**Background**

Clinics that follow diabetes and screen for thalassaemia need HbA1c, HbA2 and HbF from whole blood while the patient is still near. They need a benchtop HPLC hemoglobin analyzer that one operator can load and leave. We build laboratory instruments in our own sheet-metal and machining shop, and would make 1,000 a year.

**Goals**

- Take ten stoppered blood tubes at a time, 0.3 kg in all, 13 to 16 mm in diameter and 75 to 100 mm long. Identify each by its barcode and sample it without opening it.
- Draw about 5 µL of blood, dilute it, and wash the probe inside and out. These steps may take up to a minute a sample.
- Deliver a mixture of two buffers at an even 1.5 mL/min against up to 100 bar.
- Hold the separation cartridge (10 mm in diameter, 40 mm long) at up to 50 °C. The user changes it without tools.
- Show results on a screen and print them on 112 mm paper.

**Constraints**

- Closed case at most 450 mm wide, 600 mm deep and 550 mm high. Tubes may stand out at the side while they are loaded.
- At most 35 kg, for a two-person lift.
- 100 to 240 V mains, 250 W at most.
- Reagents come in 2, 1.6 and 1 L bottles with 38-400 necks, which must stand in or on the case.
- Opening a door to the sampler must stop it. Buffer lines must stay open to purging while the pump runs.
- Leaks must not reach the electrical parts. Leaking blood or waste must stop the run.
- Safety to IEC 61010-1.
- Our tumbler takes small pieces only, so large ones are deburred by hand. Assembly is by hand, in batches.

---

**What the brief loads**

Three loads size the machine. I allow 40 N to pierce a stopper and up to 20 N of grip on the probe as it comes out. The pump works against 100 bar. On a 1/8 inch plunger (7.9 mm²) that is 79 N. The third is liquid: blood, buffer and waste share a case with mains.

**Wet in front, dry behind**

A steel bulkhead splits the case across its width. Sampler, pump and detector stand in front, and supplies, computer and drive electronics behind. The bottles get an open bay at the right rear, on a tray of their own above the waste pump, and a centre wall parts this corner from the electronics. Bottles on the roof would be easier to reach, but the tallest is 218 mm with its neck, and the height limit leaves 74 mm above the top cover.

**Moving the tubes, not the reader**

A carousel for ten tubes is compact, but it loads through a door, and an open door must stop the machine. A fixed rack would send the lift, about 1 kg with five lines, along 180 mm, and the barcode reader with it. So a straight rack slides in through a port in the right door and carries each tube past a fixed reader to the probe.

The tenth tube sits 193 mm behind the rack's nose. With the probe on the centre line, the left half needs 193 mm plus clearance and a wall, and the case becomes 402 mm wide. The stroke is 248 mm.

A steel dog on a 9 mm ball rail catches a magnet in the rack, so a hand can pull the rack free. Tongues on acetal guides hold it level while nearly half of it hangs out. A 20-tooth pulley moves 40 mm a turn. At 0.2 N m it would give 2π × 0.2 / 0.04 = 31 N. Rack and tubes weigh under 1 kg, so friction stays near 3 N, and the feed's motor gets only a third of the other motors' current. That leaves 10 N.

**Getting through a stopper and out again**

The probe travels 62 mm from tube to dilution well to wash well, and 120 mm down. Even at full current, the feed's belt drive would give the lift 31 N, too little to pierce. An 8 mm screw of 4 mm lead, at 40 % efficiency, gives 2π × 0.2 × 0.4 / 0.004 = 126 N. It also resists driving back when power fails.

Clamping each tube in the rack would need ten grips. Instead, one sprung hold-down rides down with the probe and lands on the cap. It presses with 27 N on a 75 mm tube and 39 N on a 100 mm one, which beats the 20 N of grip.

It also guides the probe. The 2 × 0.6 mm tube has 117 mm free between hub and guide when its point meets the stopper. With I = 0.77 mm⁴ it buckles at 2.05π²EI/L² = 220 N.

At worst the probe pushes up with 40 N, 51 mm beside the traverse rail and 35 mm in front of its block, and the spring with 39 N at 43 and 50 mm. That makes 3.7 and 3.4 N m, against about 19 N m each for an MGN9H block.

A small chamber in the hold-down washes the shank as it rises. The wash well is as high as a tube, so the hold-down seats on it too.

The 1 mL syringe has a 60 mm stroke and a 2 mm lead. One full step moves 0.01 mm, or 0.17 µL, so 5 µL takes 30 steps.

**An even 1.5 mL/min**

A single piston stops delivering for half of each turn. A pump for each buffer doubles the heads and seals. I mix the buffers at the inlet with a proportioning valve and use two pistons in series. An eccentric gives the first a 4 mm stroke. A shaped cam gives the second 2.2 mm, storing what exceeds the mean and returning it later. Each turn delivers 7.9 × 4 = 32 µL, so 1.5 mL/min needs 47 rpm.

With its return spring a crosshead carries at most about 110 N, or 0.22 N m at 2 mm throw. The motor gives 0.57 N m through a 3:1 belt. The 5 mm wide cam sees about 450 MPa of contact pressure, so the shaft is 16MnCr5, hardened to 60 HRC. Heads are 316 stainless. Acetal wash rings behind them keep salt off the seals and wash off the aluminium housing.

**Cartridge and detector**

The cartridge lies in an aluminium block with a 20 W heater. Warming 1.5 mL/min by 25 K takes 2.6 W. The capillary runs through a groove in the block first, so the buffer arrives warm. A knurled acetal nut closes the outlet end by hand. With it off, 8 mm of the cartridge stand out for the fingers.

A 415 nm LED shines through a quartz cell of 10 mm path, because hemoglobin absorbs strongly there. A second photodiode watches the lamp.

**Doors, power and leaks**

Reed switches on the front and both side doors hold a relay in series; opening any of them cuts the motor supply. The low panel has no switch, because lines are purged there while the pump runs. A screwed guard covers belt and cams instead.

Protective earth runs by wire from inlet to stud and from a second stud to the supplies, and crosses no board. The supply cover needs a key.

A gutter under the deck's slot leads spilt blood past the drives to a waste tray. A steel hood keeps drips from the wash well's lower fitting off the vacuum pump. Sensors in that tray and on the pan under the wells stop the run, as does the waste tank's float switch, which plugs in at the rear.

**How the pieces are made**

- *Skins:* PC-ABS, moulded 3 mm thick with 1° draft; edges where the mould shuts steel on steel lean 4°. Front door and low panel are acrylic.
- *Frame:* laser-cut steel, 2 mm for the base and 1.5 mm for the panels, bent to an inside radius of one thickness, with clinched nuts.
- *Axis plates:* milled 6061. Dowels locate the rails, so alignment doesn't depend on screw holes.
- *Pump and probe pieces:* mostly turned, with ports and flats milled afterwards.

Motors, rails, valves, supplies and computer are bought.

**Lines, assembly and service**

Cables pass the bulkhead in snap bushings. The lift's motor lead, sensor lead, sample tube and two rinse tubes hang in free loops.

Base, bulkhead and supplies go together first, then fluidics panel and deck. Pump, syringe module and sampler arrive as finished units, then frames, covers and doors. For service, the fittings on the pump heads come off, then the guard with the proportioning valve on it. Two front screws then free the pump, which slides out forwards once its wash lines and plugs are off.

**Check against the brief**

- *Size:* met. 402 mm wide, 539 mm deep from the door's screw heads to the waste barb, 496 mm high over the printer's paper. The front door sweeps up to about 835 mm above the bench as it opens.
- *Mass:* met by estimate, 30 kg.
- *Tubes:* met for 13 mm tubes with caps up to 16 mm; at 100 mm long they pass 4 mm under the hold-down. Diameters between 13 and 16 mm need adapters of their own, not drawn yet. Caps of 17 mm or more, usual on 16 mm tubes, foul the hold-down at 20 mm pitch, so those tubes need every second place: ten at a time is missed for them. The pitch must grow to 22 mm, which clears 19 mm caps (11.5 + 9.5 mm), the widest that pass the 20 mm port; 9 × 2 mm more in each half makes the case 438 mm wide, still within 450. Barcode reading is to be tested. The probe's side port stops 8 mm above the tube's floor, so a nearly empty tube can't be sampled; the least filling has to be asked of the buyer.
- *Time:* at the drives' speeds the moves add up to less than 30 s. Filling and emptying the wash well comes on top, to be tested.
- *5 µL and carry-over:* resolution met; accuracy and washing to be tested.
- *Flow and pressure:* drive met; ripple, the evenness of the mixture and seal life to be tested.
- *Cartridge:* heater power met, 20 W against 2.6 W for the buffer. How steadily it holds 50 °C is to be tested, and so is sealing by finger force at 100 bar.
- *Screen and print:* met, with a 5.7 inch touch display and a 112 mm printer.
- *Power:* 76 W for computer, printer, display, fans and drives, plus at most 108 W at 24 V, is 184 W. At an assumed 80 % efficiency that is 230 W, without the barcode reader and USB socket. This is too close to 250 W to count as met: supplies of proven efficiency must be chosen, and the input measured. Both take 100 to 240 V.
- *Bottles:* as drawn, all three stand in the bay, 222 mm in a tray of about 244 mm. But brimful they hold only 1.9, 1.5 and 1.0 L, so the fit isn't shown: the buyer must give the real sizes, and the tray be drawn to them.
- *Door stop and purging:* met; front and side doors stop the sampler, and the purge valve is reached through the low panel. With the rack out, a finger can reach the dog 60 mm inside the port; at full current it would push with up to 45 N. At a third, which the motor's sense resistors set, it pushes with 45 / 3 = 15 N at most and 31 / 3 = 10 N in running, still three times the estimated friction.
- *Leaks:* kept from the electrical parts at the tubes and the waste pump. The wash well's lower fitting hangs over the vacuum pump's edge, so a drip there would wet a bare pump. The hood reaches 2 mm or more past the fitting, and its top falls 3° to the front, so the drip runs down to the pan: met by its shape, and to be tested with water. It lands within 10 mm of the pan's sensor, which hangs 0.5 mm above the floor; whether a few millilitres there stop the run is to be tested too. The waste tray's sensor hangs 1 mm above its floor, so the few millilitres of one broken tube may not stop the run: 1 mm over 290 cm² takes 29 mL, so this is missed. The front drip tray has no sensor, so diluted blood or waste that leaks at the injection valve or the detector doesn't stop the run: missed there. Both trays need a floor that falls to a sump with a sensor in it, the rear sump under the gutter's hose. The front tray lies on the base pan and is only 6.5 mm deep inside, so its fall has to be tried out. Beside the other bottles the bottle tray holds at most 0.3 L, so any full bottle that splits overflows it: missed for that case too. It must hold 2 L, with a higher rim and sealed screws, and its fit beside the right door's hinges has to be worked out. Behind the rack's guides the deck has neither drain nor sensor, so a leak at the dilution well or the syringe valve spreads among the solenoids and doesn't stop the run: missed, and the deck needs a tray with a sensor. The cartridge hangs above the detector, and its drips can reach the lamp's leads: a hood must go between them.
- *IEC 61010-1:* to be tested.
- *Deburring:* the large panels must be brushed by hand, which is real labour at this volume.

No slide has an encoder, so a lost step shows only at the next homing. A hand that pushes the rack in with more than 15 N moves the dog, so the feed must home after each loading.

**To do next**

The model that follows doesn't have the changes of points 1 and 2 yet, and all three points hold up its release.

1. Widen rack and case first, as moulds and sheets depend on them.
2. Rework the three trays, add the deck's tray and the detector's hood, and flood them and the vacuum pump's hood with water. Before that, a few millilitres at the rack, both wells, the syringe valve, the injection valve and the detector must each stop the run.
3. Measure the dog's push, the drag of a full rack and, with the chosen supplies, the mains input.

design.py (build123d, millimetres) builds the pieces and their assembly, and ends with product, the parts list, where each made piece names the folder of its shop programs. Its other words: bodies: what moves as one, the first standing still; joins: how the copies of a body hold; joints: a tree, each at 0 in the pose drawn; stops: copies that meet at the end of a range; couples: gears, screws, belts and cables; followers: pushed along until they touch; springs: their two ends; cables: drawn only; order: each copy with the way it comes from, and how far; show: about six seconds of the product at work; beside: lies by the product; slings: cloth or cord fast to two bodies; yearly: how many are made in a year; spec: the ratings, loads, sizes and flows of such a product; drives: what moves each axis; tools: tool points with their payload. Part 1 of 6:

FILE: design.py
"""Benchtop HPLC hemoglobin analyzer with a three-axis sampler. Millimetres and degrees; x right, y back, z up."""

import functools
import math
from typing import NamedTuple

from build123d import *


X, Y, Z = Vector(1, 0, 0), Vector(0, 1, 0), Vector(0, 0, 1)
CUT = Mode.SUBTRACT

# ---------------------------------------------------------------- skin
WIDTH, DEPTH, HEIGHT = 402, 534, 476
WALL, DRAFT, SEAM = 3, 1, 0.5
CORNER_R, SHUT_DRAFT = WALL / 2, 4  # in the corners between a moulding's walls; the lean of edges along which its mould shuts steel on steel
FRONT_R, APEX_Z, NOSE_R = 540, 165, 24  # the front is one arc, rounded into the top
FRONT_CENTRE_Y = FRONT_R - DEPTH / 2
FRONT_HALF, FRONT_DEEP, FRONT_FOOT_Z = 184, 29, 38
FRONT_BOW = [(190, 320), (181, 480)]  # the right edge swells beside the screen
TOP_SEAM_Y, SIDE_SEAM_X, SKIN_FOOT_Z = -132.5, 173, 12
SPLIT_Z, REBATE, LEDGE = 148, 4, 14  # between door and low panel; their seat in the front cover
SWEEP = [(182, 231, 80), (1, 354, 76)]  # corners of the door's S-shaped edge: x, z, radius
DOOR_GAP, DOOR_DROP, DOOR_REAR_Y = 0.8, 2, -135.3
DOOR_BEVEL, DOOR_BEVEL_ANGLE = 0.2, 30  # under the hinge the door's side edges are bevelled down to the parting line, which starts this far under its top
DOOR_TAPER = 2.5  # the door's inner face lies this much lower, so that it thickens toward its hinge
WINDOW = [(-123, 161, 42), (256, 161, 38.5), (-123, 352, 46)]
PANE_LAP, PANE_LAP_GAP = 5, 0.8  # the gap round the hidden lap takes the stub of the pane's gate
SCREEN_X, SCREEN_Z, SCREEN_W, SCREEN_H = 91, 416, 120, 90
RECESS_W, RECESS_BELOW, RECESS_DEEP, RECESS_SLOPE = 127, 60, 6, 35
SIDE_CORNER_R, SIDE_EDGE_R, SIDE_CROWN = (22, 13), 10, (115, 16)  # the side doors curve in toward the front: over, by
SIDE_TAPER = (35, 6)  # the long door curves in toward the rear too: from y, by
STEP_X, STEP_Y, SKIRT = 37.5, 9.5, 22  # the top ends at the bottle bay
TRAY_RIM = (-164, 26, 0, 236)  # printer tray: x, x, y, y
TRAY_WELL, TRAY_DEEP = (-154, 17, 12, 214), 58
TRAY_MOUTH_ANGLE = 25  # the top cover's opening widens upward, clear of the round under the tray's rim
TRAY_SCOOP, TRAY_CORNER, TRAY_LUG_Y = (-61, 162, 66), (3, 220), 32  # the finger scoop's centre and radius; the rim's cut-back corner; the lug on its right edge
PRINTER_AT, PRINTER_SIZE, PAPER_W = (-70, 103), (150, 168, 64), 112
DOOR_AXIS, DOOR_OPEN = Vector(0, -130, 478), 183
STRIP_X, STRIP_ENDS_Y, STRIP_MIDDLE_Y = (-174, -10), -149, -157
DOOR_CLAMP_Y, DOOR_CLAMP_W, DOOR_CLAMP_PITCH, STRIP_BOSS = -141.5, 12, 37, (6, 6.6)  # a bar clamps the door under its strip; a boss of the strip, and its hole in the door
EAR_T, EAR_R = 3, 4
PANEL_AXIS, PANEL_OPEN, PANEL_STRIP_HALF = Vector(0, -239, 21), 86, 167  # the open panel lies on the bench
SIDE_OPEN, HINGE_X = 100, 172.5
LEFT_HINGES_Z, RIGHT_HINGES_Z = (100, 390), (235, 420)
STRIKE_AT, INTERLOCK = (-151, 166), (-156, 290)  # x, z
DOOR_PADS, PAD_H = [(STRIKE_AT, 26, 10), (INTERLOCK, 12, 15)], 0.4  # under the heads of the door's screws: place, width, height; how far they stand out
STUD_AT = (STRIKE_AT[0], 134)  # the low panel's catch
STRIKE_T, PIVOT_D, PIVOT_HOLE = 3, 4, 4.25
SIDE_MAGNET = (-195, 190)  # y, z: far from the reed switch
SIDE_REED, REED_H, REED_GAP = (-185, 340), 10, 3  # y, z of each side door's switch; its height; from it to its magnet
REED_OFF, REED_SET = 8, 2  # a magnet faces one end of its reed, where its field runs along the blades; slots set the switch this far each way
STRAPS = {"Left": (-188, -14, 375), "Right": (184, -100, 440)}  # where each side door's check strap is screwed to its post
STRAP_W, STRAP_T, STRAP_END, STRAP_GRIP, STRAP_DROP = 15, 1.2, 9, 12, 15  # the webbing ends this far from each screw, crimped in a steel tab; its anchor on the frame lies lower
SCALLOP, FINGER_SLOT = (100, 200, 12, 18), (-192, 255, 60, 22)  # from z, to z, wide, deep; y, z, high, wide
RACK_PORT, COLLAR_T, COLLAR_DRAFT = (26, 20, 126), 1.8, 0.6  # wide at the rack, wide at the tubes, high over the deck
CAPS = [((283, -98), -3), ((300, -61), -5), ((251, -22), 0)]  # bottle caps on the bench: place, heading
CAP_D, CAP_H = 42, 13

# ---------------------------------------------------------------- chassis
T, BASE_T, STOUT_T, FLANGE, FLANGE_HOLE = 1.5, 2, 2.5, 18, 11
BEND = 2 * T  # inside radius plus one thickness
FOOT_H = 14
FLOOR_Z = FOOT_H + BASE_T
BASE_HALF, BASE_FRONT_Y, BASE_RIM = 169.5, -224, 22
FRAME_X, PLATE_HALF = 165, 171
BULKHEAD_Y, REAR_Y, CENTRE_X = 4, 259, 32  # front, front and left faces
UNDER_TOP_Z, SHELF_Z, TOP_RAIL_T = HEIGHT - WALL, 180, 6
RAIL_Z, RAIL_SEAT = UNDER_TOP_Z - TOP_RAIL_T, 3.5  # the top cover lies on the rail; what is left of it under its screws
TOP_REAR_Y = REAR_Y + T + WALL + 0.35
BESIDE_SKIRT_Z = UNDER_TOP_Z - 0.3  # sheets beside the top cover's skirt end under the round in its corner
DECK_Z, DECK_FRONT_Y = 152, -257
PANEL_Y = -181.5  # face of the fluidics panel
COVER_TABS_Z, COVER_BOSS_X, COVER_BOSS_LONG = (70, 250, 430), 175, 22
SLOT_PLAY = 2  # of a row of holes one is round and locates; the far ones are slots, this much longer than wide
FEET = [(x, y) for x in (-135, 135) for y in (-156, 232)]
UNIONS_X, UNIONS_Z, WASTE_OUTLET, TANK_SOCKET = (70, 100, 130), 430, (120, 68), (90, 110)
BUSHINGS = {"logic": (-18, 205), "top": (-85, 404), "low": (-8, 120), "waste": (125, 110)}  # in the bulkhead: x, z
BUSHING_HOLE = 25
SMALL, MEDIUM, LARGE = 12.7, 19, 44.5  # holes for the other bushings; the ATX plug passes the large one
DRAIN_HOLE, CENTRE_HOLE = (130, 74, SMALL), (80, 140, MEDIUM)  # into the waste room: through the bulkhead (x, z), and through the centre wall (y, z)
DECK_HOLES = {"wells": (36, -62, MEDIUM), "reagents": (100, -13, MEDIUM), "sample": (-30, -30, MEDIUM), "filter": (-84, -192, SMALL)}
PANEL_HOLES = {"detector": (100, 58, MEDIUM), "heater": (147, 100, SMALL), "waste": (140, 44, SMALL), "sample": (20, 103, SMALL), "purge": (-50, 122, SMALL), "wash": (-100, 122, SMALL)}
BUFFERS_HOLE = (-140, 40, SMALL)  # in the pump's guard; no finger passes a small bushing
FANS, FAN_SIZE, FAN_HOLES = [(-40, 62), (-115, 345)], 60, 50
INLET, USB = (-122, 138), (-60, 230)
EARTHS, EARTH_LUG_T = [(-110, 95), (-146, 95)], 0.8  # one stud for the inlet's earth alone, one for the wires to both supplies
BOTTLES = {"Buffer 1 bottle": (63, 88, 200), "Buffer 2 bottle": (139, 58, 165), "Wash bottle": (209, 76, 190)}  # y, depth, height
BOTTLE_X, BOTTLE_W, TRAY_WALL = 98, 116, 2.5
BOTTLE_NECK, NECK_H, DIP_TUBE_D = (38, 4.233), 18, 5  # 38-400 thread: diameter, pitch
DRAINS = [(x, -18) for x in (-60, 0, 60, 120)]  # slots in the pan before the bulkhead: a flood of buffer runs out before it reaches the supplies
LEAK_SENSOR_D, LEAK_SENSOR_H, LEAK_LUG = 20, 10.5, (16, 0)  # it hangs by its lug, just clear of the floor
WASTE_TRAY_Z, WASTE_POST_H = 23, 18  # the tray clears the pan's screws, and its posts stand higher than its rim
HOOD_X, HOOD_Y, HOOD_Z, HOOD_L, HOOD_FALL = (-33, -7, 24), -17, 29, 47, 3  # from the vacuum pump's place: left edge, foot's left end and right edge; front; the bend's height; the top's length and its fall to the front

# ---------------------------------------------------------------- standard units
MOTOR, MOTOR_L, MOTOR_HOLES, MOTOR_PILOT, SHAFT_D, SHAFT_L = 42, 40, 31, 22, 5, 24  # NEMA 17
RAIL_W, RAIL_H, RAIL_PITCH, SHORT_RAIL, LONG_RAIL = 9, 6.5, 20, 110, 300  # MGN9
BLOCK_L, BLOCK_W, BLOCK_H, BLOCK_HOLES = 40, 20, 10, (16, 15)  # MGN9H
BELT_W, BELT_T, BELT_OFF = 6, 1.4, 5  # GT2; the belt's middle stands this far off its plate
PULLEY_D, BIG_PULLEY_D, BELT_TURN = 12.2, 37.7, 40  # 20 and 60 teeth; mm a turn of the small one
BUMPER_D, BUMPER_OFF = 6, 9
OVERTRAVEL = 2  # every slide runs this far past its end stations before it meets a stop
CLAMP_HOLES = (7.5, 13.5)  # from the belt's middle
SENSOR_HOLES, EYE_HOLES, FLAG_HOLES = 19, 16, (4, 12)
LOW_PORT = (6.35, 0.907)  # 1/4-28 UNF, flat-bottomed: diameter, pitch
PORT_DEEP, PORT_FLOOR = 7, 9  # the thread, and the flat floor on which a flangeless ferrule seals
BARB_D, BARB_L = 3.8, 7  # for hose of 3.2 bore
DOWEL_D, DOWEL_L, DOWEL_PRESS, DOWEL_SLIP = 3, 6, 2.98, 3.1
PIN_D, PIN_L, PIN_SLIP = 4, 5, 4.2  # a self-clinching locating pin, and the hole that it locates
LUG_W, LUG_T = 12, 3  # the mounting feet of valves and small pumps
ATX, ATX_HOLES = (150, 140, 86), [(69, 16), (69, 80), (-69, 80), (-45, 6)]
MICRO_ATX, IO_APERTURE, IO_FROM_DATUM, IO_UNDER_BOARD = 244, (158.75, 44.45), 53.24, 3.81  # microATX: board, rear aperture, and where this begins
MICRO_ATX_DATUM = (10.16, 34.29)  # hole B, from the rear and the lower edge; the nine holes from there:
MICRO_ATX_HOLES = [(0, 0), (0, 45.72), (22.86, 203.2), *[(154.94, z) for z in (-20.32, 0, 45.72, 203.2)], (227.33, 45.72), (227.33, 203.2)]

# ---------------------------------------------------------------- rack feed
TUBE_Y, TUBES, TUBE_PITCH = -122, 10, 20
FEED = Pos(0, TUBE_Y, DECK_Z)
RACK_L, RACK_W, RACK_H, RACK_FLOOR, POCKET_D = 206, 24, 60, 9, 17
POCKET_CONE, POCKET_APEX = 118, 7.7  # the coned floor centres a tube's round foot
WINDOW_W, WINDOW_FOOT, SLIT_W = 9, 19, 6  # a barcode shows through rack and adapter, from 10 mm up its tube
FEED_STROKE, FEED_IN = 248, 68  # and how far the rack is drawn in: its first tube stands under the probe
DOG_HOME, DOG_IN_RACK, DOG_W = 135, 80, 8
DOG_X = DOG_HOME - FEED_IN
GUIDE_L, GUIDE_H, GUIDE_OUT, GUIDE_HOLES = 326, 14, 24, (-140, 0, 140)
RACK_Z, RACK_PLAY, TONGUE_Z, TONGUE_DEEP = 3, 0.3, (7, 10), 2  # the rack hangs on the guides' tongues, so it can't tip while half of it is out
FEED_PLATE_Y, FEED_PLATE_T, FEED_RAIL_Z = 26, 6, -14
FEED_MOTOR_X, FEED_IDLER_X, FEED_BELT_Z = -139, 153, -38
FEED_RAIL_X = DOG_HOME - FEED_STROKE / 2
DECK_SLOT_L = FEED_STROKE + 24
RACK = FEED * Pos(DOG_X - DOG_IN_RACK, 0, RACK_Z)
TUBES_X = [(RACK_L - (TUBES - 1) * TUBE_PITCH) / 2 + k * TUBE_PITCH for k in range(TUBES)]
READER, READER_Z = Pos(68, -3, DECK_Z), 45  # its scan line runs up the first tube when the rack is at home, 91 mm from the label
EYES, TUBE_EYE, RACK_EYE = Pos(0, -94.5, DECK_Z), (48, 70), (138, 19.5)  # x, z: between adapter and cap, 5.5 mm from a tube; under the windows, 8.5 mm from the rack's wall
GUTTER_Y, GUTTER_H, GUTTER_SCREWS, SPOUT = (-14, 7), 9, [(x, -18) for x in (-90, 30, 110)], (138, 5.6, 3.2, 9)  # from the tube line; the spout's x, diameter, bore and length
FILTER = Pos(-108, -150, DECK_Z)

# ---------------------------------------------------------------- traverse, lift and wells
TRAVERSE_STROKE, DILUTION_OFF = 62, 40
PROBE_OFF, LIFT_STROKE, LIFT_LEAD, LIFT_Z = 35, 120, 4, 287
LIFT = Pos(0, TUBE_Y + PROBE_OFF, LIFT_Z)
END_T, BUFFER_H, CARRIAGE_H, CARRIAGE_HALF = 8, 3, 25, (29, 16)
CARRIAGE_Z = END_T + BUFFER_H + OVERTRAVEL + LIFT_STROKE
HEAD_Z = CARRIAGE_Z + CARRIAGE_H + OVERTRAVEL + BUFFER_H
ROD_D, ROD_X, ROD_SEAT, BUSH_D, NUT_HOLES = 8, 20, 5, 12, 16
ROD_PRESS = ROD_D - 0.03  # an undersize reamer: the bought rods are pressed into the foot
BUSH_BORE = ROD_D + 0.05  # the carriage's bushes are sized to this with a mandrel after they are pressed in
SIDE_X, SIDE_T, SIDE_PAD, SIDE_Y = -32, 6, 3, (-13, 17)
ARM_T, HUB_D, HUB_HEAD, HUB_SEAT = 12, 6, (10, 12), 1  # the probe bottoms in its hub this far above the arm
ARM_TOP = CARRIAGE_Z + ARM_T
PROBE_D, PROBE_WALL, PROBE_TIP, POINT_L = 2, 0.6, 1, 3  # hard-drawn, and guided at the stopper: it buckles at 220 N
PROBE_L = ARM_TOP + HUB_SEAT - PROBE_TIP - POINT_L
SIDE_PORT, VENT, VENT_DEEP, VENT_ANGLE = (2.2, 0.6), (52, 107), 0.3, 60  # height and size; from, to: the groove lets air past the stopper
HOLD_DOWN_SOLE, HOLD_DOWN_T, HOLD_DOWN_BOSS, HOLD_DOWN_STROKE = -13, 10, (8, 14), 35
CAP_RECESS, PROBE_GUIDE, FUNNEL = (15, 3, 2.5), PROBE_D + 0.1, 2  # diameter, depth, and the cone that centres a cap; the probe parks above the guide's funnel
RINSE_CHAMBER, RINSE_PORTS_Z = (3, 9), (4.8, 8)  # diameter and top, under the guide; wash comes in low and is sucked off high
NIPPLE_D, NIPPLE_L, NIPPLE_PRESS, HOLD_DOWN_FRONT = 1.6, 12, 1.55, -21.5
RINSE_ANGLE, RINSE_LAND = 50, 4  # the ports face right of the front, so that their hoses stay behind the rack's tubes at the dilution well; their face runs on this far beside them
RINSE_WAY = (-Y).rotate(Axis.Z, RINSE_ANGLE)
RINSE_MOUTHS = [Z * z - RINSE_WAY * HOLD_DOWN_FRONT for z in RINSE_PORTS_Z]
HOLD_DOWN_TOP = HOLD_DOWN_SOLE + HOLD_DOWN_T
PICK_UP_AT, SPRING_ROD_AT, STEM_D, STEM_BUSH = (8, -50), (-8, -50), 5, (7, 8)  # the hold-down's two rods; the bushes' diameter and length
STEM_BUSH_BORE = STEM_D + 0.06  # the pick-up rod's bushes are reamed to this after they are pressed in
CUP_D, CUP_BORE, CUP_ROOF, CUP_FLANGE = 14.5, 12.5, 8, (17, 1.5)
HOLD_SPRING_D, HOLD_SPRING_WIRE, HOLD_SPRING_COILS, HOLD_SPRING_FREE, HOLD_SPRING_FITTED = 12, 1.2, 31, 141, 52  # 41 N raised, 27 N on a 75 mm tube, whose stopper grips with 20
CUP_TOP = HOLD_DOWN_TOP + HOLD_SPRING_FITTED + CUP_ROOF
TUBE_H, TUBE_CAP_D = 81, 16  # a 13 x 75 tube with its cap
CAP_TOP = RACK.position.Z + RACK_FLOOR + TUBE_H
HOLD_DOWN_DROP = LIFT_Z + HOLD_DOWN_SOLE - CAP_TOP + CAP_RECESS[2] - (TUBE_CAP_D - CAP_RECESS[0]) / 2
TRAVERSE_X, TRAVERSE_T = SIDE_X - SIDE_T - SIDE_PAD - BLOCK_H, 8
TRAVERSE = Pos(TRAVERSE_X, LIFT.position.Y + TRAVERSE_STROKE / 2, LIFT_Z)
TRAVERSE_RAIL_Z, TRAVERSE_MOTOR_Y, TRAVERSE_IDLER_Y = 84, -76, 42
TRAVERSE_BELT_Z = END_T + BELT_T + PULLEY_D / 2
CLAMP_Y, TRAVERSE_FLAG_Y, LIFT_SENSOR_X = -19.5, 7, 37
LIFT_FLAG_Z = HEAD_Z - 10.5  # at the upper stop the flag is 1.5 short of its sensor's floor, so the buffers take the blow
WELL = Pos(0, TUBE_Y + (DILUTION_OFF + TRAVERSE_STROKE) / 2, DECK_Z)
WELL_SIZE, DRAIN_UP = (32, 44, 76), 1
DILUTION_Y, WASH_WELL_Y = (TUBE_Y + off - WELL.position.Y for off in (DILUTION_OFF, TRAVERSE_STROKE))
DILUTION_D, DILUTION_FLOOR = 8, 41
WASH_D, WASH_FLOOR, WASH_TOP = 7, 13, CAP_TOP - DECK_Z  # as high as a tube, so that the hold-down seats on it
WASH_CONE, WASH_DRAIN, WELL_FITTING_HOLE, WELL_PINS = 140, 2, 11, [(-11, 17), (11, -14)]

# ---------------------------------------------------------------- syringe
SYRINGE_STROKE, SYRINGE_LEAD, SYRINGE_PLATE_T = 60, 2, 8
SYRINGE_OFF = 24  # screw to plate
SYRINGE = Pos(-100, BULKHEAD_Y - SYRINGE_PLATE_T - SYRINGE_OFF, 215)
PLUNGER_X, SYRINGE_TOP, SLIDE_H, SLIDE_RIGHT = -33, 97, 24, 24
BARREL_Z, BARREL_L = 111, 85
PLUNGER_FOOT = SYRINGE_TOP - SLIDE_H / 2 + 10 - BARREL_Z
SYRINGE_SENSOR_Z, SENSOR_SUNK = SYRINGE_TOP + 6, 3

# ---------------------------------------------------------------- pump
PUMP = Pos(-72, -113, 67)
PISTONS_X, THROW = (-17.5, 17.5), 2  # in series: an eccentric gives the first its stroke of 4, a shaped cam the second 2.2
CAM_D, CAM_W, CAMSHAFT_D, JOURNAL_D, CAMSHAFT_ENDS = 20, 5, 12, 10, (-53, 58)
JOURNAL_FIT = JOURNAL_D + 0.006  # k5
DISC_SEAT = (8, 3, 0.8)  # a spigot whose flat clocks the index disc to the cams: diameter, from axis to flat, length
HOUSING_HALF, HOUSING_Y, HOUSING_Z = 36, (-58, 22), (-24, 20)
BEARING_D, BEARING_W, ROLLER_D, ROLLER_W = 26, 8, 13, 5  # 6000 and 624
SHIM_D, SHIM_T = 6, 0.15  # one on each side of a roller's inner ring: its outer ring runs clear of the fork and the bush
CAM_SEAT, LIFT_SEAT = BEARING_D - 0.02, 16 - 0.01  # N7, for a 6000 and a 625 bearing
CROSSHEAD_D, CROSSHEAD_ENDS, PISTON_D = 14, (-8, 19.5), 3.175
CAM_REACH = (CAM_D + ROLLER_D) / 2
ROLLER_Y = -math.sqrt(CAM_REACH**2 - THROW**2)
CROSSHEAD_BUSH_Y = -15  # the shoulder that the bushes are pressed to
CROSSHEAD_BORE = CROSSHEAD_D + 2
RING_T, RING_PILOT, SPIGOT_D, SPIGOT_L = 10, 2, 12, 3  # the wash ring lies between housing and head, and is centred in both
RING_L = RING_T + RING_PILOT
PUMP_HEAD_D, PUMP_HEAD_L, PUMP_HEAD_FLAT, PUMP_HEAD_HOLE, INLET_AT, OUTLET_AT = 34, 24, 15, 9, 11, 16
SPRING_D, SPRING_WIRE, SPRING_COILS, SPRING_FREE, SPRING_FITTED = 12, 1.2, 5, 26, 17.1
SPRING_SEAT = -RING_L - 1  # on a washer behind the wash ring
PUMP_PLATE_T, PUMP_MOTOR_Y, DISC_D = 3, 50.4, 42
FRONT_MOUNTS, REAR_MOUNTS, SHOE_SCREWS = ([(s * x, y) for s in (-1, 1) for y in ys] for x, ys in ((43, [-42]), (22, [31]), (22, [-45, 12])))
SHOE_Z, FORK_W = HOUSING_Z[0] - BASE_T, 5.3
PUMP_WAY, GUARD = (-153, -11, 30, 98), (-162, -3, 26, 110)  # the opening through which the pump slides out, and its cover: x, x, z, z
GUARD_SCREWS, GUARD_GAP = [(-158, 32), (-158, 104), (-32, 104), (-14, 30)], 2
COVER_HOLES = [(-15, -15), (-15, 15), (15, 15), (15, -19)]

# ---------------------------------------------------------------- fluidics and electronics
SPACER_H, HEATER_HALF, HEATER_Z, HEATER_ROD_Z, JACKET_T = 19, (23, 12), (-20, 12), -14, 4
HEATER, SPACERS = Pos(110, PANEL_Y - SPACER_H - HEATER_HALF[1], 114), [(-7, 7.5), (7, 7.5), (0, HEATER_ROD_Z)]
CARTRIDGE_D, CARTRIDGE_L, END_NUT_THREAD, END_NUT_IN, END_NUT_L, END_NUT_FLATS = 10, 40, (12, 1), 14, 20, 16
CARTRIDGE_PROUD = CARTRIDGE_L + END_NUT_IN - 2 * HEATER_HALF[0]  # 8 mm stand out for the fingers once the hand nut is off
HAND_NUT_THREAD, HAND_NUT_IN, HAND_NUT_D, HAND_NUT_HEAD = (16, 1.5), 9, 22, (8, 22)  # the head has 15 mm or more all round for the fingers
SEAT_FLANGE, SEAT_STEM, SEAT_L = (CARTRIDGE_D, 3), 8.4, HAND_NUT_HEAD[1] + 0.3  # the outlet seat stands still while the nut turns on it
HEATER_THREADS = [(1, END_NUT_THREAD, END_NUT_IN + 1.5), (-1, HAND_NUT_THREAD, HAND_NUT_IN + 2)]  # end, thread, depth: each runs on past its nut
END_SEAL = (4, 0.75)  # seat of a 2 x 1 O-ring at each end of the cartridge
PREHEAT_Z, PREHEAT_TURN, PREHEAT_W = (-17, -4, 9), 19.5, 2.2  # 140 mm of capillary lie in the block's face and bring the buffer to its heat
DETECTOR_SIZE, AMPLIFIER_ROOM = (56, 44, 34), (48, 32, 13)
CELL_HALF, CELL_Z, CELL_PATH, CELL_BORE = (5.5, 6.5), (20, 32), 10, 1  # oblong, so that its ports face those of the body
CELL_SEAL, CELL_PLAY, LAMP_PILOT, LIGHT_HOLE = (6, 0.8), 0.2, 16, 2  # a 4 x 1 O-ring at each end cushions the quartz and keeps the optics dry
DETECTOR_NECK = (CELL_HALF[0] + PORT_FLOOR, 16)  # half width, from z: soft ferrules seal on the cell itself
LAMP_H, MONITOR_X = 9, 14
BOARD_T, BOARD_R, STANDOFF_L = 1.6, 3, 10
BOARDS = {  # size, holes
    "Motion board": ((150, 110), [(x, y) for x in (-70, 0, 70) for y in (-50, 50)]),
    "Power board": ((110, 66), [(x, y) for x in (-50, 50) for y in (-28, 28)]),
    "Surge board": ((70, 46), [(x, y) for x in (-30, 30) for y in (-18, 18)]),
    "Detector board": ((46, 28), [(-18, 0), (18, 0)]),
}
SOCKETS = {  # middles of the boards' sockets
    "Motion board": {
        **{name: (x, -48) for name, x in zip(("feed motor", "pump motor", "injector", "lift motor", "traverse motor", "syringe motor"), (-56, -37, -17, 17, 37, 56))},
        **{name: (-68, y) for name, y in zip(("heater", "waste pump", "vacuum pump", "proportioning", "syringe valve", "lamp"), (-28, -12, 0, 12, 24, 36))},
        **{name: (x, 48) for name, x in zip(("pressure", "pump index", "feed home", "tube eye", "rack eye", "lift home", "traverse home", "syringe home"), (-56, -43, -30, -17, 17, 30, 43, 56))},
        "drain valve": (-36, 6), "wash valve": (-36, 31), "rinse pump": (-23, -5), "rinse valve": (0, -5), "floor leak": (-10, 35), "tray leak": (2, 35), "tank full": (13, 35),
        "supply": (69, -22), "doors": (68, -6.5), "service": (26, -10.5), "computer": (68, 6), "detector": (68, 28)},
    "Power board": {"motor supply": (-33, -25), "atx": (-8, -25), "disk": (12, -26), "optical": (24, -26), "interlock": (36, -26),
                    "motion": (-28, 25), "printer": (6, 26), "upper fan": (22, 26), "lower fan": (34, 26), "display": (44, 8), "left door": (44, -3), "right door": (44, -13), "doors": (-9, 26)},
    "Surge board": {"mains": (-22, 0), "atx": (8, -13), "motor supply": (8, 13)},
    "Detector board": {"motion": (-5.2, 7), "monitor": (5.8, 7)},
}


# ================================================================ places and features
def facing(point, way, along=None):
    """A place whose z points along way."""
    return Plane(Vector(point), x_dir=along, z_dir=way).location


def on(place, *points):
    """Points of a place, in the product's frame."""
    return [(place * Pos(*p)).position for p in points]


def heading(place, way=Z):
    return (place * Pos(way)).position - place.position


def grid(width, height):
    return [(x, y) for x in (-width / 2, width / 2) for y in (-height / 2, height / 2)]


def front_y(z, inset=0):
    return FRONT_CENTRE_Y - math.sqrt((FRONT_R - inset) ** 2 - (z - APEX_Z) ** 2)


def on_front(x, z, inset=0):
    """A place on the curved front, or inset under it, with z pointing out."""
    out = Vector(0, front_y(z) - FRONT_CENTRE_Y, z - APEX_Z).normalized()
    return facing(Vector(x, front_y(z), z) - out * inset, out, X)


def inside_door(x, z):
    """A place on the front door's inner face."""
    return Pos(0, 0, -DOOR_TAPER) * on_front(x, z + DOOR_TAPER, WALL)


def under_head(z):
    """The front door's wall, with its pad."""
    return WALL + PAD_H + DOOR_TAPER * (z - APEX_Z) / FRONT_R


def block(x0, x1, y0, y1, z0, z1, mode=Mode.ADD):
    with Locations(((x0 + x1) / 2, (y0 + y1) / 2, (z0 + z1) / 2)):
        Box(abs(x1 - x0), abs(y1 - y0), abs(z1 - z0), mode=mode)


def peg(start, way, d, length):
    return Solid.make_cylinder(d / 2, length, Plane(Vector(start), z_dir=way))


def boss(starts, way, d, length):
    add([peg(start, way, d, length) for start in starts])


def bore(starts, way, d, depth, lead=0):
    """Holes, with a lead-in chamfer at the mouth."""
    add([peg(start, way, d, depth) for start in starts], mode=CUT)
    if lead:
        add([Solid.make_cone(d / 2 + lead, d / 2, lead, Plane(Vector(start), z_dir=way)) for start in starts], mode=CUT)


def port(starts, way, thread, passage, reach):
    """A tube port: the thread, the ferrule's seat, and the passage beyond."""
    d, pitch = thread
    bore(starts, way, d, PORT_DEEP)
    bore(starts, way, round(d - pitch, 1), PORT_FLOOR)
    bore(starts, way, passage, reach)


def outline(corners):
    """A face through corners (x, y) or (x, y, radius)."""
    points, ends = [Vector(*c[:2]) for c in corners], []
    for k, corner in enumerate(corners):
        here, radius = points[k], corner[2] if len(corner) > 2 else 0
        back, ahead = (points[k - 1] - here).normalized(), (points[(k + 1) % len(points)] - here).normalized()
        half = math.acos(max(-1, min(1, back.dot(ahead)))) / 2
        reach = radius / math.tan(half)
        middle = here + (back + ahead).normalized() * (radius / math.sin(half) - radius) if radius else None
        ends.append((here + back * reach, middle, here + ahead * reach))
    edges = []
    for (start, middle, end), following in zip(ends, ends[1:] + ends[:1]):
        if middle is not None:
            edges.append(Edge.make_three_point_arc(start, middle, end))
        if (following[0] - end).length > 1e-6:
            edges.append(Edge.make_line(end, following[0]))
    return Face(Wire(edges))


def rectangle(x0, x1, y0, y1, radius=0):
    return outline([(x0, y0, radius), (x1, y0, radius), (x1, y1, radius), (x0, y1, radius)])


def slot(x, y, length, width, upright=False):
    half = (width / 2, length / 2) if upright else (length / 2, width / 2)
    return rectangle(x - half[0], x + half[0], y - half[1], y + half[1], width / 2)


def grown(face, by):
    return Face(face.outer_wire().offset_2d(by, kind=Kind.INTERSECTION)) if by else face


PLANES = {"x": (Plane.YZ, X), "y": (Plane.XZ, Y), "z": (Plane.XY, Z)}


def prism(face, axis, start, end, draft=0):
    """A sketch in (y, z), (x, z) or (x, y), extruded along the third axis; with draft it narrows toward the end."""
    plane, way = PLANES[axis]
    body = Solid.extrude(face.moved(Pos(way * start) * plane.location), way * (end - start))
    if not draft:
        return body
    walls = [f for f in body.faces() if abs(f.normal_at().dot(way)) < 0.5]
    return body.draft(walls, Plane(way * start, z_dir=way * (end - start)), draft)


def pad(faces, axis, start, end, mode=Mode.ADD):
    add([prism(face, axis, start, end) for face in (faces if isinstance(faces, list) else [faces])], mode=mode)


def turned(profile, mode=Mode.ADD):
    """Revolves (radius, z) corners about z."""
    revolve(outline(profile).moved(Plane.XZ.location), Axis.Z, mode=mode)


def groove(z0, z1, radius):
    """A groove round z."""
    add(peg((0, 0, z0), Z, 8 * radius, z1 - z0) - peg((0, 0, z0), Z, 2 * radius, z1 - z0), mode=CUT)


def flange(start, end, out, up, length=FLANGE, t=T, angle=90):
    """A bend of radius t and its leg. start, end: on the sheet's edge, on the face that it folds toward; length: outside size."""
    start, end = Vector(start), Vector(end)
    centre, turn = start + up * t, math.radians(angle)
    ray = lambda a: out * math.sin(a) - up * math.cos(a)
    leg = (out * math.cos(turn) + up * math.sin(turn)) * (length - 2 * t * math.tan(turn / 2))
    inner, outer = ([centre + ray(a) * r for a in (0, turn / 2, turn)] for r in (t, 2 * t))
    edges = [Edge.make_three_point_arc(*inner), Edge.make_three_point_arc(*outer), Edge.make_line(inner[0], outer[0])]
    edges += [Edge.make_line(a, b) for a, b in ((inner[2], inner[2] + leg), (inner[2] + leg, outer[2] + leg), (outer[2] + leg, outer[2]))]
    add(Solid.extrude(Face(Wire(edges)), end - start))


# ================================================================ where the units sit
SCREEN = on_front(SCREEN_X, SCREEN_Z)
DISPLAY_T = 12
DISPLAY = on_front(SCREEN_X, SCREEN_Z, RECESS_DEEP + WALL + SEAM + DISPLAY_T)
TOUCH_BOARD = DISPLAY * Pos(0, -22, -STANDOFF_L) * Rot(180, 0, 0)
STRIKE, ACTUATOR, BALL_STUD = inside_door(*STRIKE_AT), inside_door(*INTERLOCK), on_front(*STUD_AT, WALL)
DOOR_STRIP = Pos(DOOR_AXIS) * Rot(DRAFT, 0, 0)
DOOR_CLAMP = DOOR_STRIP * Pos(sum(STRIP_X) / 2, DOOR_CLAMP_Y - DOOR_AXIS.Y, HEIGHT - WALL - DOOR_TAPER - DOOR_AXIS.Z)
DOOR_CLAMP_SPOTS, DOOR_SQUEEZE = [(k * DOOR_CLAMP_PITCH, 0) for k in range(-2, 3)], 0.1  # the bosses stop the bar once it has squeezed the acrylic this much
CATCH_Y = front_y(APEX_Z, WALL) + STRIKE_T
CATCH, GRIP_CATCH = Pos(STRIKE_AT[0], CATCH_Y, DECK_Z), Pos(STUD_AT[0], CATCH_Y, DECK_Z - T) * Rot(0, 180, 0)
CATCH_HOLES, GRIP_H = [(-7, 21), (7, 21)], 22.5
REED = facing((T - FRAME_X, -226, INTERLOCK[1] - 10), X, Z)  # 8 from its magnet
SIDE_REEDS = [facing((s * FRAME_X, *SIDE_REED), X * s, Z) for s in (-1, 1)]
STRAP_EYES = [facing(post, X * -s, Z) for post, s in zip(STRAPS.values(), (-1, 1))]
STRAP_ANCHORS = [facing((s * FRAME_X, y, z - STRAP_DROP), X * s, Z) for (_, y, z), s in zip(STRAPS.values(), (-1, 1))]
DOOR_MAGNETS = [facing((s * FRAME_X, *SIDE_MAGNET), X * s) for s in (-1, 1)] + [at * Pos(REED_OFF, 0, REED_H + REED_GAP) for at in SIDE_REEDS]  # two hold, two work the switches
LEFT_HINGES = [Pos(-HINGE_X, REAR_Y + 3 * T, z) * Rot(0, 180, 0) for z in LEFT_HINGES_Z]
RIGHT_HINGES = [Pos(HINGE_X, BULKHEAD_Y + 3 * T, z) for z in RIGHT_HINGES_Z]
CAP_PLACES = [Pos(*at, CAP_D / 2) * Rot(0, 0, turn) * Rot(0, 90, 0) for at, turn in CAPS]
PRINTER = Pos(*PRINTER_AT, HEIGHT - TRAY_DEEP + 2 * WALL)

# A drive's place lies on its plate's belt side, z pointing away from the plate.
FEED_FACE = FEED * facing((0, FEED_PLATE_Y, 0), -Y, X)
FEED_DRIVE, FEED_IDLER = FEED_FACE * Pos(FEED_MOTOR_X, FEED_BELT_Z), FEED_FACE * Pos(FEED_IDLER_X, FEED_BELT_Z)
FEED_RAIL, FEED_BLOCK = FEED_FACE * Pos(FEED_RAIL_X, FEED_RAIL_Z), FEED_FACE * Pos(DOG_X, FEED_RAIL_Z)
DOG = FEED * Pos(DOG_X, 0, 0)
DOG_FOOT_Z = FEED_BELT_Z + PULLEY_D / 2 + BELT_T
FEED_CLAMP = DOG * facing((0, FEED_PLATE_Y - BELT_OFF, DOG_FOOT_Z), -Z, -Y)
HOME_EYE = FEED_FACE * Pos(DOG_HOME, DOG_FOOT_Z + 3, -FEED_PLATE_T) * Rot(180, 0, 0)
READER_EYES = [EYES * facing((x, y, z), -Y, X) for (x, z), y in ((TUBE_EYE, T - STANDOFF_L), (RACK_EYE, 0))]
BARCODE = READER * facing((0, 0, READER_Z), -Y, Z)
GUTTER_TOP = FEED * Pos(0, 0, -STANDOFF_L)
WASH_FILTER = FILTER * facing((0, 0, 96), -Y, X)
TRAVERSE_FACE = TRAVERSE * facing((0, 0, 0), X, Y)
TRAVERSE_DRIVE, TRAVERSE_IDLER = (TRAVERSE_FACE * Pos(y, TRAVERSE_BELT_Z) for y in (TRAVERSE_MOTOR_Y, TRAVERSE_IDLER_Y))
TRAVERSE_RAIL = TRAVERSE_FACE * Pos(0, TRAVERSE_RAIL_Z)
TRAVERSE_BLOCK = TRAVERSE_RAIL * Pos(-TRAVERSE_STROKE / 2, 0)
TRAVERSE_CLAMP = LIFT * Pos(TRAVERSE_X + BELT_OFF, CLAMP_Y, END_T)
SYRINGE_FACE = SYRINGE * facing((0, SYRINGE_OFF, 0), -Y, X)
SYRINGE_RAIL = SYRINGE_FACE * Pos(0, SYRINGE_TOP - SYRINGE_STROKE / 2) * Rot(0, 0, 90)
SYRINGE_BLOCK = SYRINGE_RAIL * Pos(SYRINGE_STROKE / 2, 0)
BARREL = SYRINGE * Pos(PLUNGER_X, 0, BARREL_Z)
SYRINGE_VALVE = BARREL * Pos(0, 0, BARREL_L)
PUMP_DRIVE = PUMP * facing((HOUSING_HALF + PUMP_PLATE_T + 2, PUMP_MOTOR_Y, 0), X, -Y)
CAMSHAFT = PUMP * facing((0, 0, 0), X, Y)
CAM_PULLEY = CAMSHAFT * Pos(0, 0, HOUSING_HALF + PUMP_PLATE_T + 2)
CROSSHEADS = [PUMP * facing((x, ROLLER_Y, 0), -Y, X) for x in PISTONS_X]
PUMP_HEADS = [PUMP * facing((x, HOUSING_Y[0] - RING_T, 0), -Y, X) for x in PISTONS_X]
INDEX_Y = DISC_D / 2 + 4.5
DRIVES = [drive * Rot(0, 0, turn) for drive, turn in ((FEED_DRIVE, -90), (TRAVERSE_DRIVE, -90), (PUMP_DRIVE, 90))]  # +y: the motor's socket
MOTORS = [drive * Pos(0, 0, -back) for drive, back in zip(DRIVES, (FEED_PLATE_T, TRAVERSE_T, PUMP_PLATE_T + 2))]
LIFT_MOTOR, SYRINGE_MOTOR = LIFT * Rot(0, 0, -90), SYRINGE * Rot(0, 0, -90)
BUMPERS = [rail * Pos(side * ((stroke + BLOCK_L + BUMPER_D) / 2 + OVERTRAVEL), off * BUMPER_OFF) for rail, stroke, off in
           ((FEED_RAIL, FEED_STROKE, -1), (TRAVERSE_RAIL, TRAVERSE_STROKE, -1), (SYRINGE_RAIL, SYRINGE_STROKE, 1)) for side in (-1, 1)]
SENSORS = [  # traverse, lift, syringe, pump index
    TRAVERSE_FACE * Pos(TRAVERSE_STROKE / 2 + TRAVERSE_FLAG_Y, HEAD_Z + END_T + 0.5) * Rot(0, 0, 90),
    LIFT * facing((LIFT_SENSOR_X, -CARRIAGE_HALF[1] - 0.5, HEAD_Z), -Z, Y),
    SYRINGE_FACE * Pos(SLIDE_RIGHT + 0.5, SYRINGE_SENSOR_Z, -SENSOR_SUNK),
    PUMP * facing((CAMSHAFT_ENDS[0] - 0.5, INDEX_Y, 0), -Y, X),
]
FLAGS = [
    LIFT * facing((TRAVERSE_X + 37, TRAVERSE_FLAG_Y, HEAD_Z + END_T), Z, -X),
    LIFT * facing((LIFT_SENSOR_X - 25.5, -CARRIAGE_HALF[1], LIFT_FLAG_Z), -Y, X),
    SYRINGE * facing((SLIDE_RIGHT, SYRINGE_OFF - 32, SYRINGE_SENSOR_Z), X, Y),
]

on_panel = lambda x, z: facing((x, PANEL_Y, z), -Y, X)
PROPORTIONING, PURGE, INJECTOR, DETECTOR = on_panel(-140, 78) * Pos(0, 0, T), on_panel(-10, 118), on_panel(20, 68), on_panel(100, 62)
DETECTOR_BOARD = DETECTOR * Pos(0, 0, AMPLIFIER_ROOM[2] - 1.5) * Rot(180, 0, 0)
LAMP = DETECTOR * Pos(0, 0, DETECTOR_SIZE[2])
MONITOR = LAMP * facing((MONITOR_X, 0, LAMP_H / 2), X)
CELL_SEALS = [DETECTOR * Pos(0, 0, z) for z in (CELL_Z[0] - CELL_SEAL[1] / 2, CELL_Z[1] + CELL_SEAL[1] / 2)]
END_NUT, HAND_NUT = HEATER * facing((HEATER_HALF[0] - END_NUT_IN, 0, 0), X), HEATER * facing((-HEATER_HALF[0] - CARTRIDGE_PROUD, 0, 0), -X)
DAMPER, TRANSDUCER, DEGASSER = Pos(80, -128, FLOOR_Z), Pos(129, -110, FLOOR_Z), Pos(105, -55, FLOOR_Z)
VACUUM_PUMP, WASH_TEE, RINSE_PUMP = Pos(25, -50, FLOOR_Z), Pos(-124, -66, FLOOR_Z), Pos(-137, -64, DECK_Z)
MANIFOLD, WASTE_PUMP, RINSE_VALVE = (Pos(x, y, FLOOR_Z + WASTE_POST_H) for x, y in ((116, 50), (100, 150), (70, 96)))
LEAK_SENSORS = [Pos(-8, -82, FLOOR_Z + STANDOFF_L - BASE_T), Pos(144, 100, FLOOR_Z + WASTE_POST_H) * Rot(0, 0, 90)]  # under the wells, and in the waste tray
SHUT_OFFS = {"drain valve": Pos(20, -28, DECK_Z), "wash valve": Pos(-108, -33, FLOOR_Z)}  # they keep the dilution in its well, and the seal wash from siphoning
VALVE_LUGS = [(0, -14), (0, 14)]
FOOTED_UNITS = {  # place, the holes in its feet, and what it stands on
    "Damper": (DAMPER, [(-27, -27), (27, 27)], "Base pan"), "Pressure sensor": (TRANSDUCER, [(0, -26), (0, 26)], "Base pan"), "Degasser": (DEGASSER, [(0, -28), (0, 28)], "Base pan"),
    "Vacuum pump": (VACUUM_PUMP, [(-28, -6), (28, 6)], "Base pan"), "Wash tee": (WASH_TEE, VALVE_LUGS, "Base pan"), "Rinse pump": (RINSE_PUMP, [(0, -20), (0, 20)], "Deck"),
    "Waste pump": (WASTE_PUMP, [(-12, -28), (-12, 28)], "Waste tray"), "Waste manifold": (MANIFOLD, [(-34, 0), (34, 0)], "Waste tray"), "Rinse valve": (RINSE_VALVE, [(-21, 0), (21, 0)], "Waste tray")}
LOW_FITTINGS = [WELL * facing((WELL_SIZE[0] / 2, DILUTION_Y, DILUTION_FLOOR + DRAIN_UP), X), WELL * facing((0, WASH_WELL_Y, 0), -Z)]
LOW_FITTINGS += [head * facing((0, side * PUMP_HEAD_FLAT, -RING_T / 2), Y * side) for head in PUMP_HEADS for side in (-1, 1)]
HOLD_DOWN = LIFT * Pos(0, -PROBE_OFF, HOLD_DOWN_SOLE)
NIPPLES = [HOLD_DOWN * facing(mouth, RINSE_WAY) for mouth in RINSE_MOUTHS]
HUB_PLACE = LIFT * Pos(0, -PROBE_OFF, ARM_TOP)
PROBE_FITTING, OUTLET_FITTING = HUB_PLACE * Pos(0, 0, HUB_HEAD[1]), HAND_NUT * Pos(0, 0, SEAT_L)
CELL_FITTINGS = [DETECTOR * facing((side * DETECTOR_NECK[0], 0, sum(CELL_Z) / 2), X * side) for side in (-1, 1)]
INLET_FITTING = END_NUT * Pos(0, 0, END_NUT_L)
CAP_FITTINGS = [cap * Pos(0, 0, CAP_H + 8) for cap in CAP_PLACES]
HEAD_PORTS = [head * facing((0, side * PUMP_HEAD_FLAT, at), Y * side) for head in PUMP_HEADS for side, at in ((-1, INLET_AT), (1, OUTLET_AT))]
UNIONS = [facing((x, BULKHEAD_Y + T, UNIONS_Z), Y) for x in UNIONS_X] + [facing((WASTE_OUTLET[0], REAR_Y + T, WASTE_OUTLET[1]), Y)]

behind_bulkhead = lambda x, z, off=0: facing((x, BULKHEAD_Y + off, z), Y, -X)
on_rear = lambda x, z: facing((x, REAR_Y + T, z), Y, -X)
inside_rear = lambda x, z, off=T: facing((x, REAR_Y + T - off, z), -Y, X)
MOTION_BOARD, POWER_BOARD = behind_bulkhead(-88, 335, STANDOFF_L), behind_bulkhead(-92, 235, STANDOFF_L)
SURGE_BOARD = inside_rear(-52, 134, STANDOFF_L)
MOTHERBOARD = facing((CENTRE_X + T - STANDOFF_L, 142, 308), -X, -Y)
MOTHERBOARD_CORNER = (MOTHERBOARD.position.Y - REAR_Y + 2, SHELF_Z + 2 - MOTHERBOARD.position.Z)  # rear and lower edge
MOTHERBOARD_HOLES = [tuple(edge + datum + off for edge, datum, off in zip(MOTHERBOARD_CORNER, MICRO_ATX_DATUM, hole)) for hole in MICRO_ATX_HOLES]
IO_Y, IO_Z = ([start, start + size] for start, size in zip((MOTHERBOARD_HOLES[0][1] + IO_FROM_DATUM, BOARD_T - IO_UNDER_BOARD), IO_APERTURE))
MOTOR_SUPPLY = behind_bulkhead(-88, 72, T)
ATX_SUPPLY = Pos(-75, 200, FLOOR_Z + 3)
DRIVE_CAGE = Pos(-95, 154, SHELF_Z)
CLIPS = [facing((x, y, RAIL_Z), -Z, -X) for x, y in ((22, -129), (-85, -129), (-62, -116))]  # cables pass along their x
CLIPS += [facing((60, BULKHEAD_Y, 249), -Y, -X), LIFT * facing((CARRIAGE_HALF[0], 0, END_T / 2), X, -Z)]
CLIP_HIGH, CLIP_BORE = 5.5, 8
COVER_PINS = [facing((T - BASE_HALF, y, SHELF_Z - FLANGE_HOLE), -X) for y in (50, 215)] + [facing((BASE_HALF - BASE_T, y, FOOT_H + 14), X) for y in (50, 215)]
COVER_PINS += [WELL * Pos(*at, -T) for at in WELL_PINS] + [facing((50, BULKHEAD_Y - T, DECK_Z - FLANGE_HOLE), Y)]  # these three line the wells up with the traverse


# ================================================================ screws
def screw_size(name):
    """Diameter and length."""
    return [float(v) for v in name.replace("6-32", "M3.5").replace("mount", "M4x6").split("M")[-1].split("x")]


class Fixing(NamedTuple):
    """A set of like screws. thread: tapped, through (a plate), own (the part comes with it), clinch, standoff, insert or nut."""

    screw: str
    spots: list  # where the heads bear
    way: Vector  # the side that the heads are on
    through: list  # pieces that get clearance holes
    grip: float
    into: str
    thread: str = "clinch"
    sunk: bool = False

    @property
    def d(self):
        return screw_size(self.screw)[0]

    @property
    def length(self):
        return screw_size(self.screw)[1]


def screws_at(screw, place, spots, height, through, grip, into, thread="clinch", side=1, sunk=False):
    """A fixing on a place: heads at that height, on its +z or -z side."""
    return Fixing(screw, on(place, *[(*spot, height) for spot in spots]), heading(place) * side, through, grip, into, thread, sunk)


B25, B25L, B3, B3L, B3XL, B4, B4L = (f"Button screw M{size}" for size in ("2.5x6", "2.5x8", "3x6", "3x8", "3x10", "4x8", "4x10"))
C3, C3M, C3L, C3N, C3XL, C4, C4L, C4XL = (f"Cap screw M{size}" for size in ("3x8", "3x12", "3x16", "3x25", "3x30", "4x12", "4x25", "4x40"))
KNURLED, PIVOT, KEEPER, UNC = "Knurled screw M4x8", "Shoulder screw M3x7", "Shoulder screw M4x6", "Button screw 6-32x6"
SHOULDERS = {PIVOT: (PIVOT_D, 4, 6), KEEPER: (5, BASE_T + 0.2, 9)}  # the shoulder's diameter and length, the head's diameter
MOUNT = "Rubber mount"  # a mount screws in by its M4 stud
HALF_TURN = "Half-turn fastener M4x10"

UNDERSIDE, DECK_TOP, RAIL_FOOT = Pos(0, 0, FOOT_H), Pos(0, 0, DECK_Z), Pos(0, 0, RAIL_Z)
BULKHEAD_FRONT, REAR_FACE = facing((0, BULKHEAD_Y, 0), -Y, X), facing((0, REAR_Y + T, 0), -Y, X)
MOTOR_SPOTS, BLOCK_SPOTS = grid(MOTOR_HOLES, MOTOR_HOLES), grid(*BLOCK_HOLES)
pair = lambda span: [(-span / 2, 0), (span / 2, 0)]
under_base = lambda spots, into, thread="clinch", screw=B4: screws_at(screw, UNDERSIDE, spots, 0, ["Base pan"], BASE_T, into, thread, -1)
from_above = lambda place, spots, sheet, screw=B4, through=(): screws_at(screw, place, spots, LUG_T, list(through), LUG_T, sheet)
on_posts = lambda place, spots, unit: screws_at(C4L, place, spots, LUG_T, [unit, "Waste tray"], LUG_T + WASTE_POST_H, "Base pan")
from_front = lambda spots, into: screws_at(B4, BULKHEAD_FRONT, spots, 0, ["Bulkhead"], T, into)
from_behind = lambda spots, into, screw=B4, thread="clinch": screws_at(screw, BULKHEAD_FRONT, spots, -T, ["Bulkhead"], T, into, thread, -1)
from_rear = lambda spots, into: screws_at(B4, REAR_FACE, spots, 0, ["Rear panel"], T, into, side=-1)
behind_panel = lambda place, spots, into, sheet="Fluidics panel": screws_at(B3L, place, spots, -T, [sheet], T, into, "tapped", -1)
on_standoffs = lambda place, spots, board, into: screws_at(B3, place, spots, BOARD_T, [board], BOARD_T, into, "standoff")
rail_screws = lambda rail, holes, into: screws_at(C3, rail, [(x, 0) for x in holes], 3, [], 3, into, "through")
clamp_screws = lambda clamp, into: screws_at(B3XL, clamp, [(x, 0) for x in CLAMP_HOLES], 3.5, [], 3.5, into, "tapped")
sensor_screws = lambda k, into, thread, screw=B3L: screws_at(screw, SENSORS[k], pair(SENSOR_HOLES), 3, [], 3, into, thread)
flag_screws = lambda k, into: screws_at(B3, FLAGS[k], [(x, 0) for x in FLAG_HOLES], 1, [], 1, into, "tapped")
LEAF_SPOTS, FLAP_SPOTS = [(17.5, z) for z in (-12, 12)], [(-8, z) for z in (-12, 12)]
leaf_screws = lambda hinges, through, into: Fixing(B3L, [p for h in hinges for p in on(h, *[(-x, -T, z) for x, z in LEAF_SPOTS])], Y, through, T * (1 + len(through)), into)
flap_screws = lambda hinges, door: Fixing(B3L, [p for h in hinges for p in on(h * Rot(0, 0, -DRAFT), *[(-x, -T, z) for x, z in FLAP_SPOTS])], heading(hinges[0] * Rot(0, 0, -DRAFT), Y), [door], T + WALL, door, "nut")
CENTRE_HOLE_X, FRAME_HOLE_X, SHELF_HOLE_Z = CENTRE_X + T - FLANGE_HOLE, FRAME_X - FLANGE_HOLE, SHELF_Z - FLANGE_HOLE
SIDES = {"Left": -1, "Right": 1}
cover_tab_y = lambda z: round(front_y(max(z, 250)) + COVER_BOSS_LONG)

FIXINGS = {
    # chassis
    "feet": screws_at(C4, UNDERSIDE, FEET, -6, [], 6, "Base pan", side=-1),
    "bulkhead": under_base([(x, BULKHEAD_Y + T - FLANGE_HOLE) for x in (-120, 0, 120)], "Bulkhead"),
    "centre wall foot": under_base([(CENTRE_HOLE_X, y) for y in (50, 210)], "Centre wall"),
    "centre wall front": from_front([(CENTRE_HOLE_X, z) for z in (60, 250, 450)], "Centre wall"),
    "centre wall rear": from_rear([(CENTRE_HOLE_X, z) for z in (60, 160, 450)], "Centre wall"),
    "frame front": from_front([(x, SHELF_HOLE_Z) for x in (-130, -40)], "Electronics frame"),
    "frame rear": from_rear([(x, SHELF_HOLE_Z) for x in (-130, -10)], "Electronics frame"),
    "shelf front": from_front([(x, SHELF_HOLE_Z) for x in (60, 130)], "Tray shelf"),
    "shelf rear": from_rear([(x, SHELF_HOLE_Z) for x in (60, 130)], "Tray shelf"),
    "rear panel": under_base([(x, REAR_Y + T - FLANGE_HOLE) for x in (-110, 5, 110)], "Rear panel"),
    "fluidics panel": under_base([(x, PANEL_Y + FLANGE_HOLE) for x in (-100, 0, 100)], "Fluidics panel"),
    "deck front": screws_at(B4, DECK_TOP, [(x, PANEL_Y + FLANGE_HOLE) for x in (-150, 150)], 0, ["Deck"], T, "Fluidics panel"),
    "deck rear": from_behind([(x, DECK_Z - FLANGE_HOLE) for x in (-110, -40, 80)], "Deck"),
    **{f"{side} frame foot": under_base([(s * FRAME_HOLE_X, y) for y in (-145, -25)], f"{side} frame") for side, s in SIDES.items()},
    **{f"{side} frame rear": screws_at(B4, BULKHEAD_FRONT, [(s * FRAME_HOLE_X, z) for z in (209, 330, 448)], T, [f"{side} frame"], T, "Bulkhead") for side, s in SIDES.items()},
    **{f"{side} rail": screws_at(B4, RAIL_FOOT, [(s * FRAME_HOLE_X, y) for y in (-126, -80)], RAIL_SEAT, ["Top rail"], RAIL_SEAT, f"{side} frame", sunk=True) for side, s in SIDES.items()},
    "supply cover": Fixing(KNURLED, [Vector(-PLATE_HALF, y, FOOT_H + 14) for y in (30, 235)], -X, ["Supply cover"], T, "Base pan"),
    "cover bond": Fixing(B4, [Vector(-PLATE_HALF, 132, SHELF_HOLE_Z)], -X, ["Supply cover"], T, "Electronics frame"),  # earths the cover, which so needs a key: mains lies behind it
    "tray side cover": Fixing(HALF_TURN, [Vector(PLATE_HALF, 132, SHELF_HOLE_Z)], X, ["Tray side cover"], T, "Tray shelf"),
    # covers
    **{f"{side} cover": Fixing(B4, [Vector(s * COVER_BOSS_X, cover_tab_y(z) + T, z) for z in COVER_TABS_Z], Y, [f"{side} frame"], T, "Front cover", "insert") for side, s in SIDES.items()},
    "top cover": Fixing(HALF_TURN, [Vector(x, TOP_REAR_Y - 0.15, HEIGHT - 13) for x in (-135, 0)], Y, ["Top cover"], TOP_REAR_Y - 0.15 - REAR_Y - T, "Rear panel"),
    "buffer tray": Fixing(C4, [Vector(160, y, SHELF_Z + 8) for y in (40, 225)], Z, [], 8, "Tray shelf"),
    "left leaves": leaf_screws(LEFT_HINGES, [], "Rear panel"),
    "right leaves": leaf_screws(RIGHT_HINGES, ["Bulkhead"], "Right frame"),
    "left flaps": flap_screws(LEFT_HINGES, "Left door"),
    "right flaps": flap_screws(RIGHT_HINGES, "Right door"),
    **{f"{side} strap on frame": screws_at(B4, at, [(0, 0)], -T, [f"{side} frame"], T, "Strap anchor", "own", -1) for side, at in zip(SIDES, STRAP_ANCHORS)},
    **{f"{side} strap on door": screws_at(B4, at, [(0, 0)], STRAP_T, [], STRAP_T, f"{side} door", "insert") for side, at in zip(SIDES, STRAP_EYES)},
    "door clamp": screws_at(B3, DOOR_CLAMP, DOOR_CLAMP_SPOTS, -BASE_T, ["Door clamp"], BASE_T + DOOR_SQUEEZE, "Door strip", "tapped", -1),
    **{f"{side} door pivot": Fixing(PIVOT, [DOOR_AXIS + X * x], X * s, [], 0, "Door strip", "tapped") for (side, s), x in zip(SIDES.items(), STRIP_X)},
    **{f"{side} panel pivot": Fixing(PIVOT, [PANEL_AXIS + X * s * PANEL_STRIP_HALF], X * s, [], 0, "Panel strip", "tapped") for side, s in SIDES.items()},
    "strike": screws_at(B25, STRIKE, pair(14), under_head(STRIKE_AT[1]), ["Front door"], under_head(STRIKE_AT[1]), "Strike", "own"),
    "ball stud": screws_at(B25, BALL_STUD, [(0, 0)], WALL, ["Low panel"], WALL, "Ball stud", "own"),
    "actuator": screws_at(B25L, ACTUATOR, [(0, 0)], under_head(INTERLOCK[1]), ["Front door"], under_head(INTERLOCK[1]), "Interlock magnet", "own"),
    "catches": screws_at(C3XL, CATCH, CATCH_HOLES, -T - GRIP_H, ["Deck"], T + GRIP_H, "Catch", "own", -1),
    "interlock": screws_at(B3L, REED, pair(20), -T, ["Left frame"], T, "Interlock switch", "tapped", -1),
    **{f"{side} interlock": screws_at(B3L, at, pair(20), -T, [], T, "Interlock switch", "own", -1) for side, at in zip(SIDES, SIDE_REEDS)},
    # rack feed and what stands on the deck
    "guides": screws_at(C3M, FEED, [(x, y) for x in GUIDE_HOLES for y in (-18, 18)], 8.5, [], 8.5, "Deck"),
    "feed plate": screws_at(B3L, FEED, [(x, FEED_PLATE_Y + FEED_PLATE_T / 2) for x in (-100, -30, 26, 156)], 0, ["Deck"], T, "Feed plate", "tapped"),
    "feed rail": rail_screws(FEED_RAIL, (-140, -80, 0, 80, 140), "Feed plate"),
    "feed motor": screws_at(B3XL, FEED_DRIVE, MOTOR_SPOTS, 0, ["Feed plate"], FEED_PLATE_T, "Stepper", "own"),
    "dog": screws_at(B3, FEED_BLOCK, BLOCK_SPOTS, BLOCK_H + 3.5, ["Dog"], 3.5, "Feed block", "own"),
    "feed clamp": clamp_screws(FEED_CLAMP, "Dog"),
    "home eye": screws_at(C3M, HOME_EYE, pair(EYE_HOLES), 7, [], 7, "Feed plate", "tapped"),
